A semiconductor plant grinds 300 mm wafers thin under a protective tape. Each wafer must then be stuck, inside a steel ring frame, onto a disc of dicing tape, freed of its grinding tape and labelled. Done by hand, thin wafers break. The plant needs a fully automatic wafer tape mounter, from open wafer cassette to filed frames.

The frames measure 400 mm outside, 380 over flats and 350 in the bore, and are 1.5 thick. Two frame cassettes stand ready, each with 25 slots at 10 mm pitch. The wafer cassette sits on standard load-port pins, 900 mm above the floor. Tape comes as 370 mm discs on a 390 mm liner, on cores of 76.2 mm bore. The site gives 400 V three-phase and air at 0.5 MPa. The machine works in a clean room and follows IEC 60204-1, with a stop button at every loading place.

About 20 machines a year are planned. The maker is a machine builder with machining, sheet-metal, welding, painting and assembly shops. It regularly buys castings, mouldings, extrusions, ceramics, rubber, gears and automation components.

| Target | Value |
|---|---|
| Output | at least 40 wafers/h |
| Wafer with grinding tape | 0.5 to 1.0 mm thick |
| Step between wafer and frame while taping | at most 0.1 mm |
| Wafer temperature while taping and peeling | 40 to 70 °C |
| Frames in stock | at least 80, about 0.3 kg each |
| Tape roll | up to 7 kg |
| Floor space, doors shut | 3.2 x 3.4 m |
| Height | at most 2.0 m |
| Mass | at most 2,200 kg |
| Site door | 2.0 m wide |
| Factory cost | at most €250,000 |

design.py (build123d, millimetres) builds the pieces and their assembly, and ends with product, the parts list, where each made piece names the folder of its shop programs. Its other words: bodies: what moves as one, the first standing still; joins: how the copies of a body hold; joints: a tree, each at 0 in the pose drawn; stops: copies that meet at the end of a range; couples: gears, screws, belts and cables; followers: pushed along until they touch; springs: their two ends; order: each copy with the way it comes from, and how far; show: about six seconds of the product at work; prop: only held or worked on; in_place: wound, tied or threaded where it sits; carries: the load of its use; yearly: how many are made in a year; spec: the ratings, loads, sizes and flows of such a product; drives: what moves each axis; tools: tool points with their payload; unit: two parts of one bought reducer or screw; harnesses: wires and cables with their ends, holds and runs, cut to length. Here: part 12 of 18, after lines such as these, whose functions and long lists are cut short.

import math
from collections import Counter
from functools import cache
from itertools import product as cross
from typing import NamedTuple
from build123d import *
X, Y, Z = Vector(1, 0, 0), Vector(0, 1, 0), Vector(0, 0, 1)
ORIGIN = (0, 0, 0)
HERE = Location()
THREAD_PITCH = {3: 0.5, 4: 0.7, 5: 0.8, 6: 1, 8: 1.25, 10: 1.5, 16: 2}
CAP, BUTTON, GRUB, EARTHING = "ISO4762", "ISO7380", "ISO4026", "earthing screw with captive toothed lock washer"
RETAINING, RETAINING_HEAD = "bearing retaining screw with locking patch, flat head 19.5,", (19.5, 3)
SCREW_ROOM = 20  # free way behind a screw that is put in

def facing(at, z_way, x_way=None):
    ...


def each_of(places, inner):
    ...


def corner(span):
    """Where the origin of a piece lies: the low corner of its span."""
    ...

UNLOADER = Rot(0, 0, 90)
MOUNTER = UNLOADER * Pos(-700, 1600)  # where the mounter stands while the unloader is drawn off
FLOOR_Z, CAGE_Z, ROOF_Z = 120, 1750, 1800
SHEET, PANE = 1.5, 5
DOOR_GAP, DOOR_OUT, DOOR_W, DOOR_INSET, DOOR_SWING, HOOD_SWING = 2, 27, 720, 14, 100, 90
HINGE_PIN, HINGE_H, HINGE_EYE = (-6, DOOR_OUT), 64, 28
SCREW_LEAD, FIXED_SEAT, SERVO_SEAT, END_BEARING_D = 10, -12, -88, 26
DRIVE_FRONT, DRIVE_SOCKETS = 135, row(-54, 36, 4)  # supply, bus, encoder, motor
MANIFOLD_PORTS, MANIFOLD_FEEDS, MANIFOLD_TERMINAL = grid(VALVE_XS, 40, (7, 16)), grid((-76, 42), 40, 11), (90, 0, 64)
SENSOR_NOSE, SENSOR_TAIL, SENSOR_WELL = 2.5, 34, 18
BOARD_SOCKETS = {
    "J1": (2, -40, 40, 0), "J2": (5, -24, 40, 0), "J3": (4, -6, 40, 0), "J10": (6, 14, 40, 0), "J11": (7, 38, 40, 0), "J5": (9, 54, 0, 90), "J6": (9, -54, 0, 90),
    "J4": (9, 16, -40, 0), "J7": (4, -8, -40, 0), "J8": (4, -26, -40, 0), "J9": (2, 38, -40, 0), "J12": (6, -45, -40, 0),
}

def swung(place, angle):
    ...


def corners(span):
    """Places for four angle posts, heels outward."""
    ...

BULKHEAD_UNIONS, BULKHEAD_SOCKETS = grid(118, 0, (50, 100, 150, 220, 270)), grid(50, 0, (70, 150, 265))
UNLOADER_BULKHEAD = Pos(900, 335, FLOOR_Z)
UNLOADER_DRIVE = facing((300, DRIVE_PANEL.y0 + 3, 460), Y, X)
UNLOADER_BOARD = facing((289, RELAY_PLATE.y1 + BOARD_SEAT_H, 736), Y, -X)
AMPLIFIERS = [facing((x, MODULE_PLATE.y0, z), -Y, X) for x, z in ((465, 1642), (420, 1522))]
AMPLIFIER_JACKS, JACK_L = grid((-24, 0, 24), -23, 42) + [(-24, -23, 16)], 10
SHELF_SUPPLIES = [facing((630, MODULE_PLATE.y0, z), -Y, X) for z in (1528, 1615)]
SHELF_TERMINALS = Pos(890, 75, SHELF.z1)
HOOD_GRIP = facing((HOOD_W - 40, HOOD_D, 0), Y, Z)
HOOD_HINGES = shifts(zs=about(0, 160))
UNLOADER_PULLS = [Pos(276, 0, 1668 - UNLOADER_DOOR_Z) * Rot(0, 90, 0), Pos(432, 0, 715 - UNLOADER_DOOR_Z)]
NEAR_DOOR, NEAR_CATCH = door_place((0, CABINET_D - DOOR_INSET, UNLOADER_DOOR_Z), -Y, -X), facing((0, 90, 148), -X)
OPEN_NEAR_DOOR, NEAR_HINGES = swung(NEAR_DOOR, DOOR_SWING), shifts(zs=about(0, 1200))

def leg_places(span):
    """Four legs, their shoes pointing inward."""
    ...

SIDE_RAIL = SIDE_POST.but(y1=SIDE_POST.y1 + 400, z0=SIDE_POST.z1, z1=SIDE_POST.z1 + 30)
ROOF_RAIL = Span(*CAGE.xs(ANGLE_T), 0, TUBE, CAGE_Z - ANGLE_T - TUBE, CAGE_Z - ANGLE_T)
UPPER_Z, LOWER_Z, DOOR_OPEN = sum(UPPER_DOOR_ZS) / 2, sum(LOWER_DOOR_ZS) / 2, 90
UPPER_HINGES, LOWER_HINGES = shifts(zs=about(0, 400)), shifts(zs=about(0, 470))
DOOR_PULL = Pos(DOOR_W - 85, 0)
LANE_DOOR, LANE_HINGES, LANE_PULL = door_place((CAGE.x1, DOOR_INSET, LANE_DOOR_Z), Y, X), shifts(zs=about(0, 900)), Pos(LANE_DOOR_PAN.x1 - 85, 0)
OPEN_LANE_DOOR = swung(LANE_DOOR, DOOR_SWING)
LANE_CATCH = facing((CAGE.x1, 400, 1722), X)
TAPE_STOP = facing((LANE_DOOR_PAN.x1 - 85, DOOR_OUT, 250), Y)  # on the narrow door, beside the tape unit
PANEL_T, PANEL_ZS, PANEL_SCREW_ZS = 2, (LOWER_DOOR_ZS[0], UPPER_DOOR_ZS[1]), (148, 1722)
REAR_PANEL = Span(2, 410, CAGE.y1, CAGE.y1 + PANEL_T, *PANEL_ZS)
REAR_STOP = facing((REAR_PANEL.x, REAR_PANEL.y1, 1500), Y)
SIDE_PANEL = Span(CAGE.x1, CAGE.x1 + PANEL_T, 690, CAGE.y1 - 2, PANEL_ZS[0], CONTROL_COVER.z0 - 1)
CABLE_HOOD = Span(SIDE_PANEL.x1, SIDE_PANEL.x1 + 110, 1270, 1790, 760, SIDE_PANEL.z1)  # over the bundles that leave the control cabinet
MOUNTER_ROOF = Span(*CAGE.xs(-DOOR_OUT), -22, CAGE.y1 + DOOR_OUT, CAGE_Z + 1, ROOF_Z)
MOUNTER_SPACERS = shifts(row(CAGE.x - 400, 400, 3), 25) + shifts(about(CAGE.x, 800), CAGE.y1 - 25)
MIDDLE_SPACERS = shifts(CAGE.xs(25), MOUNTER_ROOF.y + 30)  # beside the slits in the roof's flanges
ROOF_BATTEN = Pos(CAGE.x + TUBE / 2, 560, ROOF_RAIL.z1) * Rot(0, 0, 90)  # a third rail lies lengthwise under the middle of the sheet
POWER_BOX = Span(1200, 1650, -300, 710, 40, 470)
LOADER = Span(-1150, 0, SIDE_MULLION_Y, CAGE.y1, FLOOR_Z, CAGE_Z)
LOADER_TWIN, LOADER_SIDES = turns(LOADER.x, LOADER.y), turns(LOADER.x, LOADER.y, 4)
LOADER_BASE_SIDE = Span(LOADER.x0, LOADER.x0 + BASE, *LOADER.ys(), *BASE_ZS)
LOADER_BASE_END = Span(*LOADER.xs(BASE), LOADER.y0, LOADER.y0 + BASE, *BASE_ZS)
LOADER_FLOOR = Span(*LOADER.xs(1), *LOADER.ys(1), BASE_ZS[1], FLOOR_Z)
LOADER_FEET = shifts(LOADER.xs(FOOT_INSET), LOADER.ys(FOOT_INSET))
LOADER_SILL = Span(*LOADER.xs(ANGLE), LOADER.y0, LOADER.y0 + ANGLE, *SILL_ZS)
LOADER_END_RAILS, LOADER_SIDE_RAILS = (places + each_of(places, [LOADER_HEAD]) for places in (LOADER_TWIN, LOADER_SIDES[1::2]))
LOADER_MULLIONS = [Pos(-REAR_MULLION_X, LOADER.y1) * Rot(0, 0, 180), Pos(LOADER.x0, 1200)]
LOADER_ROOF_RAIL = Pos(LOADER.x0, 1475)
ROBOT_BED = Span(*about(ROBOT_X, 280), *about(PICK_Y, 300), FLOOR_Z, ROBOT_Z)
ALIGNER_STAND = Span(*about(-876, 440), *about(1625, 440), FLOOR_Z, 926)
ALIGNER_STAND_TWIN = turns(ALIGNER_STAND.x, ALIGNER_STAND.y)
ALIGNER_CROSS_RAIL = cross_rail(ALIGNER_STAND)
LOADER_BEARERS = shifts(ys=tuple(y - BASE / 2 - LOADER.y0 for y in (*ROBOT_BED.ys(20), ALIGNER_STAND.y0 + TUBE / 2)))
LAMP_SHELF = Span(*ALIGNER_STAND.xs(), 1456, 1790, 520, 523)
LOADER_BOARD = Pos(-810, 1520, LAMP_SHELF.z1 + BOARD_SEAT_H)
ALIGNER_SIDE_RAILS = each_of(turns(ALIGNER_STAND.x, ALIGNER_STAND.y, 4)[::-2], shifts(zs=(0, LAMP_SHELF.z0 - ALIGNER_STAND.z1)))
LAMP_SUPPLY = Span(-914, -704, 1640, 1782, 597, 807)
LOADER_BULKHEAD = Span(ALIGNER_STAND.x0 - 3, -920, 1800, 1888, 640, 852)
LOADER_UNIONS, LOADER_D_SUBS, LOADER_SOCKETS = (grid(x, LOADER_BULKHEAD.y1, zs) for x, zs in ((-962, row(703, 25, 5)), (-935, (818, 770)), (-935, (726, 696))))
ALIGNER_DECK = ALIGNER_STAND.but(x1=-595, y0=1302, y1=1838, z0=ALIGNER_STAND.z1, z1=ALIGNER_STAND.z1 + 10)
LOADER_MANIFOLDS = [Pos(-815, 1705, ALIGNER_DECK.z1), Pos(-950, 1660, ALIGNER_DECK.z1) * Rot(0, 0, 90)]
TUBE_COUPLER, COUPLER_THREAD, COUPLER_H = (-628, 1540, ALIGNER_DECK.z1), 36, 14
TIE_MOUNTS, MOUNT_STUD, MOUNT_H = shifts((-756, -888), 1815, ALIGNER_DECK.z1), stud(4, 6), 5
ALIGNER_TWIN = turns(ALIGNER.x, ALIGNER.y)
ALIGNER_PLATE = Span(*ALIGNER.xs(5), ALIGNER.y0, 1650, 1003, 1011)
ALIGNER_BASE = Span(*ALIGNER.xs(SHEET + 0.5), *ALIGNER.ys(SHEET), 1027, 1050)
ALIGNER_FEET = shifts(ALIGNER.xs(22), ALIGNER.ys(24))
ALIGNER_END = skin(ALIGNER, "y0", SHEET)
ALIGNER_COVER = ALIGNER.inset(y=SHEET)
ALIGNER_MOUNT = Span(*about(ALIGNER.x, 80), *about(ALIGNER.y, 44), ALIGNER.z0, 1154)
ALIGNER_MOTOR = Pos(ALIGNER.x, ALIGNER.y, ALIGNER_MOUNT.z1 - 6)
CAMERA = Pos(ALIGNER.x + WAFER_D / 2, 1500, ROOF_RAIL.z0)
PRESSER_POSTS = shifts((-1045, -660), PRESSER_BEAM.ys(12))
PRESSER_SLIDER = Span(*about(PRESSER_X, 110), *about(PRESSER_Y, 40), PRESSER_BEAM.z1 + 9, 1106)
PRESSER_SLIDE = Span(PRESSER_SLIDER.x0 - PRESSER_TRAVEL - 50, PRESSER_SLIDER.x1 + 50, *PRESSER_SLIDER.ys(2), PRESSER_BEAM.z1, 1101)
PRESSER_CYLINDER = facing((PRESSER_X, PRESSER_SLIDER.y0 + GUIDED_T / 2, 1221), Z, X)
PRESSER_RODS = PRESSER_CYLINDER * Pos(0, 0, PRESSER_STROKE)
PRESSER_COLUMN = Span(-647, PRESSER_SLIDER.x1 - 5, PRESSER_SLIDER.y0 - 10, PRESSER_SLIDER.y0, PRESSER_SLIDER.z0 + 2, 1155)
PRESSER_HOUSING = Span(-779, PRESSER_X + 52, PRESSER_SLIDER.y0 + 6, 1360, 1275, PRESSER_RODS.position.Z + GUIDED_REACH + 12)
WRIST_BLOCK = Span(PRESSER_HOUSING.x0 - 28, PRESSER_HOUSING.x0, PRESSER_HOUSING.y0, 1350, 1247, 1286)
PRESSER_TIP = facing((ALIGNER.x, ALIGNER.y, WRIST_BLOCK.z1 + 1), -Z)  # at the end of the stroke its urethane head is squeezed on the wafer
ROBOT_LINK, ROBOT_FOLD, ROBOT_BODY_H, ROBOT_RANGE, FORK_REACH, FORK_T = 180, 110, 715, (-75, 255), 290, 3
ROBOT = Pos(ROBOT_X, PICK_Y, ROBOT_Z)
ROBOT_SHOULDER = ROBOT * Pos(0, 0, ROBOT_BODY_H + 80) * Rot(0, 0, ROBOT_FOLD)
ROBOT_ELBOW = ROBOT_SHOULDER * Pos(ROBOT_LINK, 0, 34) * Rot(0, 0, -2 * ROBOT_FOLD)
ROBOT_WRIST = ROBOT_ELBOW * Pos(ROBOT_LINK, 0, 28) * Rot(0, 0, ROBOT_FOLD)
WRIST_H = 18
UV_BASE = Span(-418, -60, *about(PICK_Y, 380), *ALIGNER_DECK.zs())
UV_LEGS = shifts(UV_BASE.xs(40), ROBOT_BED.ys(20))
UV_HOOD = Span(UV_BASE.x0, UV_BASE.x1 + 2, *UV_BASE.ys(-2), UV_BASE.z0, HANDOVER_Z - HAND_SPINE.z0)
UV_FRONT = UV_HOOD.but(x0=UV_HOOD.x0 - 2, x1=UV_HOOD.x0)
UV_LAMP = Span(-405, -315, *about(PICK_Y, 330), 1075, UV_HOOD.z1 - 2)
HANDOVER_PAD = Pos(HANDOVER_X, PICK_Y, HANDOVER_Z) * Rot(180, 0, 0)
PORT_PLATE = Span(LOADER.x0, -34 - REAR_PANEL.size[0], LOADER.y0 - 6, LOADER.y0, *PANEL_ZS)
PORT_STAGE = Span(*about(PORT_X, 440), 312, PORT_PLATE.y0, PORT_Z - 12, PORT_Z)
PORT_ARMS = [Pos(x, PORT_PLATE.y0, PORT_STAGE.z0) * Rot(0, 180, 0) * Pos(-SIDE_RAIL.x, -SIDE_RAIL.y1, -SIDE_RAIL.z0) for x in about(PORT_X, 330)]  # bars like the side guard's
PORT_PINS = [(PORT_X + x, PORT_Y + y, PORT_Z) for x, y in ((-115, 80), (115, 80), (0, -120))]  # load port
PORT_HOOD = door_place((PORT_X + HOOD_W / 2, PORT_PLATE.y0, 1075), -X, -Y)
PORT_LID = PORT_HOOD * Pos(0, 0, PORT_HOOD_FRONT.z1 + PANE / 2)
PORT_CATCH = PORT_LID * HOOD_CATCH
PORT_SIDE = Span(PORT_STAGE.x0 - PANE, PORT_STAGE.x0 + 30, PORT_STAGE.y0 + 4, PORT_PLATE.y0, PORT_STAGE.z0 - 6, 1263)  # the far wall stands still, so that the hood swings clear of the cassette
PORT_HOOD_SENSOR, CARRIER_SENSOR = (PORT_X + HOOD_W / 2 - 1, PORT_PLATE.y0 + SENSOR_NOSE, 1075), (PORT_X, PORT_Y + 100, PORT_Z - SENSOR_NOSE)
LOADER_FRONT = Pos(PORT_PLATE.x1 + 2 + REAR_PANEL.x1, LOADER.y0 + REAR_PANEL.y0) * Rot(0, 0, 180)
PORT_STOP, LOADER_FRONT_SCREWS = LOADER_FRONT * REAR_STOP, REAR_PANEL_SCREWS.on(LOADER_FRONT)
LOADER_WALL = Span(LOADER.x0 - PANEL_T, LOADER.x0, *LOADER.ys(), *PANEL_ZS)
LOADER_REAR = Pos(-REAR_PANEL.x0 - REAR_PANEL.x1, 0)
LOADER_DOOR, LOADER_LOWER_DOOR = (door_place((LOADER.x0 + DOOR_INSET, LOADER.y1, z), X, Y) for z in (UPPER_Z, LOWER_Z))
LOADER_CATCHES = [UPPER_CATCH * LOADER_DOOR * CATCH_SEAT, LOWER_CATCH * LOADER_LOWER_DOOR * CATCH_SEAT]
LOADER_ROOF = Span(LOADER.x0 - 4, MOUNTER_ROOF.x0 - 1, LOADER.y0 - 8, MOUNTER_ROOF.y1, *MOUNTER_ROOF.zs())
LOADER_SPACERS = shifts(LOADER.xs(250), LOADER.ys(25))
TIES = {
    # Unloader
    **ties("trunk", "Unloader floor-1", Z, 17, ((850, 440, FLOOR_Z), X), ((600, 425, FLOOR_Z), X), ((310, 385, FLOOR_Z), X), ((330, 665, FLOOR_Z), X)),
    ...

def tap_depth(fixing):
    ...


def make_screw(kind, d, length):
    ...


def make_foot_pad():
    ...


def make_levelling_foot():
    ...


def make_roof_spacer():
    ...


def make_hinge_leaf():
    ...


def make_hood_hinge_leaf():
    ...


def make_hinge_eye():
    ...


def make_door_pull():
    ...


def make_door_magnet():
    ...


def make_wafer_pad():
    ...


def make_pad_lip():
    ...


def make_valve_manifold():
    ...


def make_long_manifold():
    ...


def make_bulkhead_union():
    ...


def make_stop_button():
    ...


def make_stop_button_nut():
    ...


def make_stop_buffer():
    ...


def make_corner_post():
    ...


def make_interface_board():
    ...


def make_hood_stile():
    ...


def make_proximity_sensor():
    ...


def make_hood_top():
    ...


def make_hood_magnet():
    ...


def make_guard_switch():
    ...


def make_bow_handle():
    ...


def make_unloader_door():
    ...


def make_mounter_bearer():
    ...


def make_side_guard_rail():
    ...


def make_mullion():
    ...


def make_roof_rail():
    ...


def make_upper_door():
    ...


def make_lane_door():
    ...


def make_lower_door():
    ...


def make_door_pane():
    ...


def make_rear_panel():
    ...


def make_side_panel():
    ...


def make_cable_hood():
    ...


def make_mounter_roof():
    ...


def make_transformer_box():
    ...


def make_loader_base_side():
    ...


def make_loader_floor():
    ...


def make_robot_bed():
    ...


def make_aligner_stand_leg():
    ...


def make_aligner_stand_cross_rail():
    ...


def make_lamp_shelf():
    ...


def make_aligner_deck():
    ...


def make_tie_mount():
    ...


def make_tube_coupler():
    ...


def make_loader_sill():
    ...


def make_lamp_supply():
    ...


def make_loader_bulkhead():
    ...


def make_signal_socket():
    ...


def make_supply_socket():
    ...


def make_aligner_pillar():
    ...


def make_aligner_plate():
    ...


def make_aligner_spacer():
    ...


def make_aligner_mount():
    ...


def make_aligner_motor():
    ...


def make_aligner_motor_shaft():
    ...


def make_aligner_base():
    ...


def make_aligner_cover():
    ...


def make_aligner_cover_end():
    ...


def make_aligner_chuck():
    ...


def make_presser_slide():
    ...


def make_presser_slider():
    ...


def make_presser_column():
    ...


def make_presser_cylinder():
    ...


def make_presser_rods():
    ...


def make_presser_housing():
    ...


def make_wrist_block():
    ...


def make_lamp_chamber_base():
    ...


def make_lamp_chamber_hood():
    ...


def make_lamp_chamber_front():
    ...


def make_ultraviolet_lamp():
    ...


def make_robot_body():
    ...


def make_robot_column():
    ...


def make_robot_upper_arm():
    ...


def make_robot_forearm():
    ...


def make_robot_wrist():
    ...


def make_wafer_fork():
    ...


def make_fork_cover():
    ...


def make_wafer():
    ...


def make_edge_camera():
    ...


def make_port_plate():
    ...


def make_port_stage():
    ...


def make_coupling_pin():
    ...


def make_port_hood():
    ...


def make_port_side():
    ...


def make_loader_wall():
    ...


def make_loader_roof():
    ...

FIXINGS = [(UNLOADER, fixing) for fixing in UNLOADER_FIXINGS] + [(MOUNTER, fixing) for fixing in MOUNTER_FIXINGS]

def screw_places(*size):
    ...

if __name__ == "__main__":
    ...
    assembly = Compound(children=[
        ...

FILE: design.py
        MOUNTER * REAR_STOP * Pos(0, 0, SHEET - PANEL_T) * make_stop_button_nut(),  # Stop button nut-2
        *[MOUNTER * place * make_roof_spacer() for place in each_of(MOUNTER_SPACERS + MIDDLE_SPACERS, [Pos(0, 0, CAGE_Z)])],  # Roof spacer
        MOUNTER * corner(MOUNTER_ROOF) * make_mounter_roof(),  # Mounter roof-1
        MOUNTER * ROOF_BATTEN * make_roof_rail(),  # Roof rail-3
        MOUNTER * corner(POWER_BOX) * make_transformer_box(),  # Transformer box-1
        *[MOUNTER * place * corner(LOADER_BASE_SIDE) * make_loader_base_side() for place in LOADER_TWIN],  # Loader base side
        *[MOUNTER * place * corner(LOADER_BASE_END) * make_mounter_bearer() for place in LOADER_TWIN + LOADER_BEARERS],  # Mounter bearer
        *[MOUNTER * place * make_foot_pad() for place in LOADER_FEET],  # Foot pad
        MOUNTER * corner(LOADER_FLOOR) * make_loader_floor(),  # Loader floor-1
        MOUNTER * corner(ROBOT_BED) * make_robot_bed(),  # Robot bed-1
        *[MOUNTER * place * make_aligner_stand_leg() for place in leg_places(ALIGNER_STAND) + UV_LEGS],  # Aligner stand leg
        *[MOUNTER * place * corner(ALIGNER_CROSS_RAIL) * make_aligner_stand_cross_rail() for place in ALIGNER_STAND_TWIN + ALIGNER_SIDE_RAILS],  # Aligner stand cross rail
        MOUNTER * corner(LAMP_SHELF) * make_lamp_shelf(),  # Lamp shelf-1
        MOUNTER * corner(ALIGNER_DECK) * make_aligner_deck(),  # Aligner deck-1
        *[MOUNTER * place * make_corner_post() for place in corners(LOADER)],  # Corner post
        *[MOUNTER * place * corner(LOADER_SILL) * make_loader_sill() for place in LOADER_END_RAILS + LOADER_SIDE_RAILS],  # Loader sill
        *[MOUNTER * place * make_mullion() for place in LOADER_MULLIONS],  # Mullion
        MOUNTER * LOADER_ROOF_RAIL * corner(ROOF_RAIL) * make_roof_rail(),  # Roof rail-4
        *[MOUNTER * place * make_hinge_leaf() for place in each_of([LOADER_DOOR], UPPER_HINGES)],  # Hinge leaf
        *[MOUNTER * place * make_hinge_leaf() for place in each_of([LOADER_LOWER_DOOR], LOWER_HINGES)],  # Hinge leaf
        *[MOUNTER * place * make_levelling_foot() for place in LOADER_FEET],  # Levelling foot
        MOUNTER * corner(LAMP_SUPPLY) * make_lamp_supply(),  # Lamp supply-1
        MOUNTER * LOADER_BOARD * make_interface_board(),  # Interface board-2
        MOUNTER * corner(LOADER_BULKHEAD) * make_loader_bulkhead(),  # Loader bulkhead-1
        *[MOUNTER * facing(point, Y) * make_bulkhead_union() for point in LOADER_UNIONS],  # Bulkhead union
        *[MOUNTER * facing(point, Y, Z) * make_signal_socket() for point in LOADER_D_SUBS],  # Signal socket
        *[MOUNTER * facing(point, Y) * make_supply_socket() for point in LOADER_SOCKETS],  # Supply socket
        *[MOUNTER * place * make_valve_manifold() for place in LOADER_MANIFOLDS[:1]],  # Valve manifold
        MOUNTER * LOADER_MANIFOLDS[1] * make_long_manifold(),  # Long valve manifold-1
        MOUNTER * Pos(*TUBE_COUPLER) * make_tube_coupler(),  # Tube coupler-1
        *[MOUNTER * place * make_tie_mount() for place in TIE_MOUNTS],  # Tie mount
        *[MOUNTER * place * make_aligner_pillar() for place in ALIGNER_FEET],  # Aligner pillar
        MOUNTER * corner(ALIGNER_PLATE) * make_aligner_plate(),  # Aligner plate-1
        *[MOUNTER * place * make_aligner_spacer() for place in ALIGNER_FEET],  # Aligner spacer
        MOUNTER * corner(ALIGNER_MOUNT) * make_aligner_mount(),  # Aligner mount-1
        MOUNTER * ALIGNER_MOTOR * make_aligner_motor(),  # Aligner motor-1
        MOUNTER * ALIGNER_MOTOR * make_aligner_motor_shaft(),  # Aligner motor shaft-1
        MOUNTER * corner(ALIGNER_BASE) * make_aligner_base(),  # Aligner base-1
        MOUNTER * corner(ALIGNER_COVER) * make_aligner_cover(),  # Aligner cover-1
        *[MOUNTER * place * corner(ALIGNER_END) * make_aligner_cover_end() for place in ALIGNER_TWIN],  # Aligner cover end
        MOUNTER * ALIGNER_MOTOR * make_aligner_chuck(),  # Aligner chuck-1
        *[MOUNTER * place * make_aligner_pillar() for place in PRESSER_POSTS],  # Aligner pillar
        MOUNTER * corner(PRESSER_SLIDE) * make_presser_slide(),  # Presser slide-1
        MOUNTER * corner(PRESSER_SLIDER) * make_presser_slider(),  # Presser slider-1
        MOUNTER * corner(PRESSER_COLUMN) * make_presser_column(),  # Presser column-1
        MOUNTER * PRESSER_CYLINDER * make_presser_cylinder(),  # Presser cylinder-1
        MOUNTER * PRESSER_RODS * make_presser_rods(),  # Presser rods-1
        MOUNTER * corner(PRESSER_HOUSING) * make_presser_housing(),  # Presser housing-1
        MOUNTER * corner(WRIST_BLOCK) * make_wrist_block(),  # Wrist block-1
        MOUNTER * PRESSER_TIP * make_stop_buffer(),  # Stop buffer-10
        MOUNTER * corner(UV_BASE) * make_lamp_chamber_base(),  # Lamp chamber base-1
        MOUNTER * corner(UV_HOOD) * make_lamp_chamber_hood(),  # Lamp chamber hood-1
        MOUNTER * corner(UV_FRONT) * make_lamp_chamber_front(),  # Lamp chamber front-1
        MOUNTER * corner(UV_LAMP) * make_ultraviolet_lamp(),  # Ultraviolet lamp-1
        MOUNTER * HANDOVER_PAD * make_wafer_pad(),  # Wafer pad-3
        MOUNTER * HANDOVER_PAD * make_pad_lip(),  # Pad lip-3
        MOUNTER * ROBOT * make_robot_body(),  # Robot body-1
        MOUNTER * ROBOT_SHOULDER * make_robot_column(),  # Robot column-1
        MOUNTER * ROBOT_SHOULDER * make_robot_upper_arm(),  # Robot upper arm-1
        MOUNTER * ROBOT_ELBOW * make_robot_forearm(),  # Robot forearm-1
        MOUNTER * ROBOT_WRIST * make_robot_wrist(),  # Robot wrist-1
        MOUNTER * ROBOT_WRIST * make_wafer_fork(),  # Wafer fork-1
        MOUNTER * ROBOT_WRIST * make_fork_cover(),  # Fork cover-1
        MOUNTER * ROBOT_WRIST * Pos(FORK_REACH, 0, WRIST_H + FORK_T) * make_wafer(),  # Wafer-1
        MOUNTER * CAMERA * make_edge_camera(),  # Edge camera-1
        MOUNTER * corner(PORT_PLATE) * make_port_plate(),  # Port plate-1
        *[MOUNTER * place * make_hood_hinge_leaf() for place in each_of([PORT_HOOD], HOOD_HINGES)],  # Hood hinge leaf
        *[MOUNTER * place * make_hinge_eye() for place in each_of([PORT_HOOD], HOOD_HINGES)],  # Hinge eye
        MOUNTER * PORT_HOOD * make_hood_stile(),  # Hood stile-3
        *[MOUNTER * place * corner(SIDE_RAIL) * make_side_guard_rail() for place in PORT_ARMS],  # Side guard rail
        MOUNTER * corner(PORT_STAGE) * make_port_stage(),  # Port stage-1
        *[MOUNTER * place * make_coupling_pin() for place in [Pos(*point) for point in PORT_PINS]],  # Coupling pin
        *[MOUNTER * place * make_proximity_sensor() for place in (facing(PORT_HOOD_SENSOR, Y), facing(CARRIER_SENSOR, -Z))],  # Proximity sensor
        MOUNTER * PORT_HOOD * make_port_hood(),  # Port hood-1
        MOUNTER * PORT_LID * make_hood_top(),  # Hood top-3
        MOUNTER * PORT_CATCH * make_hood_magnet(),  # Hood magnet-3
        MOUNTER * corner(PORT_SIDE) * make_port_side(),  # Port side-1
        MOUNTER * PORT_HOOD * HOOD_GRIP * make_bow_handle(),  # Bow handle-4
        MOUNTER * corner(LOADER_WALL) * make_loader_wall(),  # Loader wall-1
        MOUNTER * LOADER_REAR * corner(REAR_PANEL) * make_rear_panel(),  # Rear panel-2
        MOUNTER * LOADER_FRONT * corner(REAR_PANEL) * make_rear_panel(),  # Rear panel-3
        MOUNTER * LOADER_REAR * REAR_STOP * make_stop_button(),  # Stop button-3
        MOUNTER * LOADER_REAR * REAR_STOP * Pos(0, 0, SHEET - PANEL_T) * make_stop_button_nut(),  # Stop button nut-3
        *[MOUNTER * place * make_door_magnet() for place in LOADER_CATCHES],  # Door magnet
        *[MOUNTER * place * make_hinge_eye() for place in each_of([swung(LOADER_DOOR, DOOR_OPEN)], UPPER_HINGES)],  # Hinge eye
        MOUNTER * swung(LOADER_DOOR, DOOR_OPEN) * make_upper_door(),  # Upper door-3
        MOUNTER * swung(LOADER_DOOR, DOOR_OPEN) * DOOR_PULL * make_door_pull(),  # Door pull-8
        MOUNTER * swung(LOADER_DOOR, DOOR_OPEN) * make_door_pane(),  # Door pane-4
        *[MOUNTER * place * make_hinge_eye() for place in each_of([swung(LOADER_LOWER_DOOR, DOOR_OPEN)], LOWER_HINGES)],  # Hinge eye
        MOUNTER * swung(LOADER_LOWER_DOOR, DOOR_OPEN) * make_lower_door(),  # Lower door-3
        MOUNTER * swung(LOADER_LOWER_DOOR, DOOR_OPEN) * DOOR_PULL * make_door_pull(),  # Door pull-9
        *[MOUNTER * place * make_hinge_leaf() for place in each_of([LANE_DOOR], LANE_HINGES)],  # Hinge leaf
        *[MOUNTER * place * make_hinge_eye() for place in each_of([OPEN_LANE_DOOR], LANE_HINGES)],  # Hinge eye
        MOUNTER * OPEN_LANE_DOOR * make_lane_door(),  # Lane door-1
        MOUNTER * OPEN_LANE_DOOR * LANE_PULL * make_door_pull(),  # Door pull-10
        MOUNTER * LANE_CATCH * make_door_magnet(),  # Door magnet-8
        MOUNTER * OPEN_LANE_DOOR * TAPE_STOP * make_stop_button(),  # Stop button-4
        MOUNTER * OPEN_LANE_DOOR * TAPE_STOP * make_stop_button_nut(),  # Stop button nut-4
        MOUNTER * PORT_STOP * make_stop_button(),  # Stop button-5
        MOUNTER * PORT_STOP * Pos(0, 0, SHEET - PANEL_T) * make_stop_button_nut(),  # Stop button nut-5
        MOUNTER * PORT_CATCH * make_guard_switch(),  # Guard switch-3
        *[UNLOADER * place * make_hinge_leaf() for place in each_of([NEAR_DOOR], NEAR_HINGES)],  # Hinge leaf
        *[UNLOADER * place * make_hinge_eye() for place in each_of([OPEN_NEAR_DOOR], NEAR_HINGES)],  # Hinge eye
        UNLOADER * OPEN_NEAR_DOOR * make_unloader_door(),  # Unloader door-2
        *[UNLOADER * OPEN_NEAR_DOOR * place * make_door_pull() for place in UNLOADER_PULLS],  # Door pull
        UNLOADER * NEAR_CATCH * make_door_magnet(),  # Door magnet-9
        MOUNTER * corner(SIDE_PANEL) * make_side_panel(),  # Side panel-1
        MOUNTER * corner(CABLE_HOOD) * make_cable_hood(),  # Cable hood-1
        *[MOUNTER * place * make_roof_spacer() for place in each_of(LOADER_SPACERS, [Pos(0, 0, CAGE_Z)])],  # Roof spacer
        MOUNTER * corner(LOADER_ROOF) * make_loader_roof(),  # Loader roof-1
        *[place * make_screw(GRUB, 5, 5) for place in screw_places(GRUB, 5, 5)],  # Set screw M5x5
        *[place * make_screw(CAP, 3, 8) for place in screw_places(CAP, 3, 8)],  # Cap screw M3x8
        *[place * make_screw(CAP, 4, 8) for place in screw_places(CAP, 4, 8)],  # Cap screw M4x8
        *[place * make_screw(CAP, 4, 16) for place in screw_places(CAP, 4, 16)],  # Cap screw M4x16
        *[place * make_screw(CAP, 4, 60) for place in screw_places(CAP, 4, 60)],  # Cap screw M4x60
        *[place * make_screw(CAP, 5, 8) for place in screw_places(CAP, 5, 8)],  # Cap screw M5x8
        *[place * make_screw(CAP, 5, 16) for place in screw_places(CAP, 5, 16)],  # Cap screw M5x16
        *[place * make_screw(CAP, 5, 20) for place in screw_places(CAP, 5, 20)],  # Cap screw M5x20
        *[place * make_screw(CAP, 5, 35) for place in screw_places(CAP, 5, 35)],  # Cap screw M5x35
        *[place * make_screw(CAP, 5, 70) for place in screw_places(CAP, 5, 70)],  # Cap screw M5x70
        *[place * make_screw(CAP, 5, 110) for place in screw_places(CAP, 5, 110)],  # Cap screw M5x110
        *[place * make_screw(CAP, 6, 12) for place in screw_places(CAP, 6, 12)],  # Cap screw M6x12
        *[place * make_screw(CAP, 6, 25) for place in screw_places(CAP, 6, 25)],  # Cap screw M6x25
        *[place * make_screw(CAP, 6, 65) for place in screw_places(CAP, 6, 65)],  # Cap screw M6x65
        *[place * make_screw(CAP, 8, 20) for place in screw_places(CAP, 8, 20)],  # Cap screw M8x20
        *[place * make_screw(BUTTON, 4, 8) for place in screw_places(BUTTON, 4, 8)],  # Button screw M4x8
        *[place * make_screw(RETAINING, 8, 10) for place in screw_places(RETAINING, 8, 10)],  # Retaining screw M8x10
        *[place * make_screw(EARTHING, 5, 8) for place in screw_places(EARTHING, 5, 8)],  # Earth screw M5x8
    ])

# ---------------------------------------------------------------- Product

GREY, IVORY, BLACK, CHROMATE = "#a9adb0 paint", "#b9b8ac paint", "black paint", "#96904a zinc steel"  # the zinc is yellow-passivated
PLATE_STEEL, SHEET_STEEL, ALUMINIUM = "mild steel S235", "steel DC01", "aluminium 6061-T6"
GREY_STEEL, GREY_SHEET = {"material": PLATE_STEEL, "finish": GREY}, {"material": SHEET_STEEL, "finish": GREY}
IVORY_STEEL, IVORY_SHEET = {"material": PLATE_STEEL, "finish": IVORY}, {"material": SHEET_STEEL, "finish": IVORY}
BLACK_STEEL, BLACK_SHEET = {"material": PLATE_STEEL, "finish": BLACK}, {"material": SHEET_STEEL, "finish": BLACK}
BLACKENED_STEEL, CHROMATED_STEEL = {"material": PLATE_STEEL, "finish": "blackened steel"}, {"material": PLATE_STEEL, "finish": CHROMATE}
ANODISED, ANODISED_SHEET = {"material": ALUMINIUM, "finish": "aluminium"}, {"material": "aluminium 5052-H32", "finish": "aluminium"}
GREY_ANODISED, BLACK_ANODISED = {"material": ALUMINIUM, "finish": "#85878a aluminium"}, {"material": ALUMINIUM, "finish": "#1b1c1e aluminium"}
HARD_ANODISED = {"material": ALUMINIUM, "finish": "#8a8068 aluminium"}
STAINLESS, BRASS = {"material": "stainless steel 304", "finish": "stainless steel"}, {"material": "brass C360", "finish": "brass"}
AMBER_ACRYLIC, CLEAR_ACRYLIC = {"material": "acrylic", "finish": "#d9a400 translucent"}, {"material": "acrylic", "finish": "clear"}
ACETAL, PEEK = {"material": "acetal (POM)", "finish": "white plastic"}, {"material": "PEEK", "finish": "black plastic"}
PHENOLIC, SILICONE = {"material": "phenolic laminate", "finish": "brown plastic"}, {"material": "silicone", "finish": "grey rubber"}
POROUS_CERAMIC, WHITE_CERAMIC = {"material": "ceramic Al2O3", "finish": "dark grey ceramic"}, {"material": "ceramic Al2O3", "finish": "white ceramic"}
WAFER_ROBOT = {"bought": "clean-room wafer robot, four servo axes, lift 330, reach 360, 200 V 400 W", "material": "aluminium and steel", "finish": "white paint"}
SWITCHGEAR_SET = "isolator with a padlockable handle on a plug-in shaft, 20 A breaker, branch protectors 10 A and 6 A, contactor, safety relay and fused heater relays on a 35 mm rail, 200 V"
LINEAR_UNIT = "ball-screw linear unit 60, lead 10, with 100 W servo, braked on the upright axis"
SLIDE_TABLE = "air slide table: twin air cylinder 20 x 25 with a preloaded ball guide for 19 N m"
CONCEALED_HINGE = "weld-on concealed hinge 64; the leaf stops a door at 100 degrees, a hood at 90"
GEAR_MOTOR = "gear motor 80 frame, 200 V 25 W, 15:1, speed-controlled; on the winders a torque motor, rated to stall, with its regulator built in"
SERVO_MOTOR = "AC servo motor 200 V 400 W, 1.27 N m, braked on the upright axis; 200 W, 0.64 N m on the table; flange 60, shaft 14, absolute encoder"
PRINT_ENGINE = "thermal-transfer label print engine with platen motor, two rewind shafts and a braked ribbon shaft, 200 V 150 W"
PRESSER_DRIVE = "magnet-coupled rodless air cylinder 16 x 290 on a ball guide and base profile, with bumpers and two reed switches"


def thread(d, start, end, male=False, pitch=None):
    return [{"male": male, "d": d, "pitch": pitch or THREAD_PITCH[d], "from": list(start), "to": list(end)}]


def tapped(*fixings, span=None, depth=None):
    home = corner(span).inverse() if span else HERE
    return [hole for f in fixings for seat in f.seats for hole in thread(f.d, (home * seat).position, (home * seat * Pos(0, 0, depth or tap_depth(f))).position)]


def stud_thread(end):
    return thread(end.d, ORIGIN, (0, 0, -end.length), male=True)


def screw_threads(length):
    return thread(16, ORIGIN, (0, 0, length), True, SCREW_LEAD) + thread(12, (0, 0, -40), (0, 0, -26), True, 1)


def copies(name, first, last):
    return [f"{name}-{k}" for k in range(first, last + 1)]


def screws_of(*fixings):
    """The names of the screws in these sets."""
    names, count = [], Counter()
    for _, fixing in FIXINGS:
        if any(fixing is other for other in fixings):
            names += copies(fixing.name, count[fixing.name] + 1, count[fixing.name] + len(fixing.seats))
        count[fixing.name] += len(fixing.seats)
    return names


def joined(kind, first, *others):
    return [[first, other, kind] for other in others]


def point_in(section, *at):
    return [round(v, 4) for v in (section * Pos(*at)).position]


def way_of(axis):
    """A direction in the sections' axes, which lie alike."""
    return point_in(UNLOADER, axis)


def slide(body, on, place, axis, low, high, **more):
    return {"name": body, "type": "slide", "on": on, "moves": body, "at": point_in(place, ORIGIN), "axis": way_of(axis), "range": [low, high], **more}


def hinge(body, on, place, **more):
    """A hinge about the z axis of a place."""
    return {"name": body, "type": "hinge", "on": on, "moves": body, "at": point_in(place, ORIGIN), "axis": [round(v, 6) for v in Plane(place).z_dir], **more}


def door(body, place, drawn_open=0, swing=DOOR_SWING):
    return hinge(body, "frame", place * Pos(*HINGE_PIN), range=[-drawn_open, swing - drawn_open], holds_by="hand")  # magnets keep doors and hoods shut


def drive(joint, fixed, moving, rated, peak, speed, brake=False):
    return {"joint": joint, "by": [fixed, moving], "rated": rated, "peak": peak, "speed": speed, "brake": brake}


def suction(place, mouth, port, clear_bore):
    """A vacuum passage, from the face that holds the work to the port for its tube."""
    return {"of": "air", "bar": 0.8, "in": point_in(place, mouth), "out": point_in(place, port), "bore": clear_bore}


def put(names, *moves):
    """The moves lead from the place outward."""
    return {"put": names, "path": [list(move) for move in moves]} if moves else {"put": names}


def fasten(*fixings, room=SCREW_ROOM, singly=False):
    """One step for the screws of a set that point the same way, or one for each screw."""
    steps = {}
    for k, fixing in enumerate(fixings):
        for name, seat in zip(screws_of(fixing), fixing.seats):
            way = way_of(-Plane(seat).z_dir)
            steps.setdefault(name if singly else (k, *way), {"put": [], "from": way, "travel": fixing.length + room})["put"].append(name)
    return list(steps.values())


# ---------------------------------------------------------------- Wiring and tubes

TRUNK_Y, TRUNK_WAY = -90, Y.rotate(Axis.X, 15)  # the cables and hoses to the other sections lie unplugged over the sill
PLUG_LENGTHS = {
    "solder": 1, "screw": 2, "ferrule": 5, "fork M3": 11, "ring M4": 10, "ring M5": 11, "Mini-Fit 2x2": 11, "Mini-Fit 2x3": 11, "Micro-Fit 2x2": 8, "pluggable 5.08 3": 10, "RJ45": 22, "BNC": 28, "D-sub 9": 34,
    "C13": 44, "barrel": 24, "USB-A": 28, "USB-B": 24, "M8 4": 30, "M12 4": 40, "M12 power": 46, "push-pull": 34, "lead": 0, "fitting": 0, "open": 0,
}
BOARD_PLUG_H, SLACK = 11.4, 0.03
MANIFOLDS = [*copies("Valve manifold", 1, 4), "Long valve manifold-1"]
MAINS = {"L1": "brown", "L2": "blue", "PE": "green-yellow"}
SWITCHED = {"L1_ON": "brown", "L2_ON": "blue", "PE": "green-yellow"}
LOW_VOLTS = {"+24VIN": "brown", "GND": "blue"}
VISION_VOLTS = {"+24V_VISION": "brown", "0V_VISION": "blue"}
STATION = {"BUS_A": "white", "BUS_B": "brown", "GND": "green", "GUARD_IN": "yellow", "GUARD_OUT": "grey"}
VALVE_BUS = {"+24V": "brown", "GND": "blue", "BUS_A": "white", "BUS_B": "black"}
MOTION_BUS = {"TX+": "yellow", "TX-": "orange", "RX+": "white", "RX-": "blue"}
THREE_PHASE, SERVO_POWER = {"L1": "brown", "L2": "black", "L3": "grey", "PE": "green-yellow"}, {"U": "red", "V": "white", "W": "black", "PE": "green-yellow"}
ENCODER, BRAKE = {"ENC_5V": "red", "ENC_0V": "black", "ENC+": "blue", "ENC-": "white"}, {"BRAKE+": "brown", "BRAKE-": "blue"}
HEATER, THERMOCOUPLE = {"HEAT": "brown", "RETURN": "blue", "PE": "green-yellow"}, {"K+": "green", "K-": "white"}
FIBRE_BANK, SERIAL = {"+24V": "brown", "GND": "blue", "BEAM_1": "black", "BEAM_2": "white", "BEAM_3": "grey"}, {"RXD": "white", "TXD": "brown", "SG": "green"}
COAX, TUBE_BORES = "coax RG179 75 ohm", {4: 2.5, 6: 4, 8: 5}


class Stop(NamedTuple):
    """An end or a hold of a harness: where the free length begins, which way it leaves, and its words in the harness."""

    at: Vector
    way: Vector
    words: dict


def spot(place, *at):
    return tuple((place * Pos(*at)).position)


def end(on, by, at, out, row=None, pitch=None):
    words = {"on": on, "by": by, "at": at, "out": way_of(out), **({"row": way_of(row)} if row else {}), **({"pitch": pitch} if pitch else {})}
    return Stop(Vector(at) + out * PLUG_LENGTHS[by], out, words)


def threaded(stop):
    """A lead that is passed through its hole before it is terminated."""
    return stop._replace(words={**stop.words, "fitted_in_place": True})


def board_ends(copy, place, *sockets):
    return {ref: Stop(Vector(spot(place, *BOARD_SOCKETS[ref][1:3], BOARD_PLUG_H)), Plane(place).z_dir, {"board": copy, "ref": ref, "keyed": "marked sleeve", "fitted_in_place": True}) for ref in sockets}


def unloader_board(*sockets):
    return board_ends("Interface board-1", UNLOADER_BOARD, *sockets)


def loader_board(*sockets):
    return board_ends("Interface board-2", LOADER_BOARD, *sockets)


def sensor_end(number, seat, out):
    return end(f"Proximity sensor-{number}", "lead", tuple(Vector(seat) + out * SENSOR_TAIL), out)


def valve_port(number, place, at):
    return end(MANIFOLDS[number - 1], "fitting", spot(place, at), Plane(place).y_dir)


def valve_terminal(number, place):
    return end(MANIFOLDS[number - 1], "fork M3", spot(place, MANIFOLD_TERMINAL), Plane(place).x_dir, Plane(place).y_dir, 9)


def drive_socket(k, by):
    return end("Servo drive-1", by, spot(UNLOADER_DRIVE, 0, DRIVE_SOCKETS[k], DRIVE_FRONT), Y, Z)


def unloader_socket(k, up=0):
    return end(f"Bulkhead socket-{k + 1}", "solder", spot(UNLOADER_BULKHEAD * Pos(0, 14, up), BULKHEAD_SOCKETS[k]), Y, X, 2.5)


def unloader_union(k):
    return end(f"Bulkhead union-{k + 1}", "fitting", spot(UNLOADER_BULKHEAD * Pos(0, 16), BULKHEAD_UNIONS[k]), Y)


def loader_union(k):
    return end(f"Bulkhead union-{k + 6}", "fitting", spot(Pos(0, -16), LOADER_UNIONS[k]), -Y)

def shelf_terminals(x, side):
    return end("Terminal row-1", "ferrule", spot(SHELF_TERMINALS, x, side * 22, 22), Y * side, X, 8)


def supply_terminals(k, y):
    return end(f"Power supply-{k + 1}", "ferrule", spot(SHELF_SUPPLIES[k], -42, y, 36), -X, Z, 7)


def amplifier_jack(k, jack):
    return end(f"Camera amplifier-{k + 1}", "BNC", spot(AMPLIFIERS[k] * Pos(0, -JACK_L), AMPLIFIER_JACKS[jack]), -Z)


def cable(kind, start, finish, cores, amps, first=1, pins=None):
    """The cores take the pins from first onward at the start, and from 1 onward, or as listed, at the finish."""
    rows = [[net, str(first + k), str(pins[k] if pins else k + 1), colour, 0 if net == "PE" else amps] for k, (net, colour) in enumerate(cores.items())]
    return {"kind": f"{len(cores)}x{kind}", "from": start, "to": finish, "cores": rows}


def sensor_leads(socket, **sensors):
    return [cable("0.14 robot cable", socket, name, {"+24VS": "brown", signal: "black", "GND": "blue"}, 0.03, 3 * k + 1) for k, (signal, name) in enumerate(sensors.items())]


def reed_cable(socket, finish, first, second):
    cores = zip(("+24VS", first, "+24VS", second), "1234", ("brown", "black", "red", "white"))
    return {"kind": "4x0.14 robot cable", "from": socket, "to": finish, "cores": [[net, pin, pin, colour, 0.01] for net, pin, colour in cores]}


def guard_cables(*contacts, socket="J10"):
    """The board puts the contacts on J10 and J12 in series; two contacts of one unit share a cable."""
    nets = ("GUARD_IN", "LOOP_1", "LOOP_2", "LOOP_3") if socket == "J10" else ("LOOP_3", "LOOP_4", "LOOP_5", "LOOP_6")
    cables = []
    for name in dict.fromkeys(contacts):
        first, colours = 2 * contacts.index(name), ("brown", "white", "green", "yellow")[:2 * contacts.count(name)]
        cores = [[nets[(first + k) // 2], str(first + k), str(k), colour, 0.05] for k, colour in enumerate(colours, 1)]
        cables.append({"kind": f"{len(cores)}x0.34 cable", "from": socket, "to": name, "cores": cores})
    return cables


def ready_made(kind, d, start, finish):
    return {"kind": kind, "d": d, "from": start, "to": finish}


def tube(colour, d, start, finish):
    return ready_made(f"{colour} PU hose {d}x{TUBE_BORES[d]}", d, start, finish)


def run(*via, **more):
    return via, more


def chain_run(foot, head, copy, place, runs):
    """The run from the fixed end of a drag chain round its bend to the moving end."""
    return run(foot, spot(place, runs[0], 0, 0), head, chain=True, **{"in": copy})


def hose(colour, union, port, *points):
    return {"ends": {"union": union, "port": port}, "runs": [run("union", *points, "port")], "cables": [tube(colour, 8, "union", "port")]}


def fair_length(line, leaving, arriving):
    """The length of a fair curve through the points, with a little slack for its bends."""
    ways = [leaving, *(((b - a).normalized() + (c - b).normalized()).normalized() for a, b, c in zip(line, line[1:], line[2:])), arriving]
    length = sum(Edge.make_bezier(a, a + u * 0.37 * (b - a).length, b - v * 0.37 * (b - a).length, b).length for a, b, u, v in zip(line, line[1:], ways, ways[1:]))
    return length + SLACK * (length - (line[-1] - line[0]).length)


def harness(name, section, after, ends, runs, cables, wires=(), breakouts=None, early=None):
    """A harness in the product's axes, with the free length between each two stops; early names the stops that are fitted before it is laid."""
    stops = {key: Stop(Vector(at), along, {"at": at, "along": way_of(along)}) for key, (at, along) in (breakouts or {}).items()}
    for key in (item for via, _ in runs for item in via if item in TIES and item not in ends):
        tie = TIES[key]
        middle = Vector(tie.at) + tie.out * (tie.d / 2 + 0.3)
        stops[key] = Stop(middle, tie.along, {**({"by": "tape", "on": tie.on} if tie.stuck else {"tie": tie.on}), "at": tuple(middle), "along": way_of(tie.along)})
    steps = {key: {"after": step} for key, step in (early or {}).items()}
    placed = lambda table: {key: {**stop.words, **steps.get(key, {}), **({"at": point_in(section, stop.words["at"])} if "at" in stop.words else {})} for key, stop in table.items()}
    words = {"name": name, "after": after, "ends": placed(ends), "holds": placed(stops), "runs": [], "cables": cables, "wires": list(wires)}
    stops |= ends
    for via, more in runs:
        laid, start, points = [via[0]], via[0], []
        for item in via[1:]:
            if not isinstance(item, str):
                points.append(Vector(item))
                continue
            line = [stops[start].at, *points, stops[item].at]
            leaving = lambda key, to: stops[key].way * (1 if key in ends or stops[key].way.dot(to - stops[key].at) > 0 else -1)
            if more.get("chain"):
                way, (a, bend, b) = stops[start].way, line
                length = (2 * bend - a - b).dot(way) + math.pi / 2 * (b - a).cross(way).length
            elif more.get("dressed"):
                length = sum((b - a).length for a, b in zip(line, line[1:]))
            else:
                length = fair_length(line, leaving(start, line[1]), -leaving(item, line[-2]))
            laid += [math.ceil(length + 0.1), *(point_in(section, point) for point in points if not more.get("chain")), item]
            start, points = item, []
        words["runs"].append({"via": laid, **more})
    return words
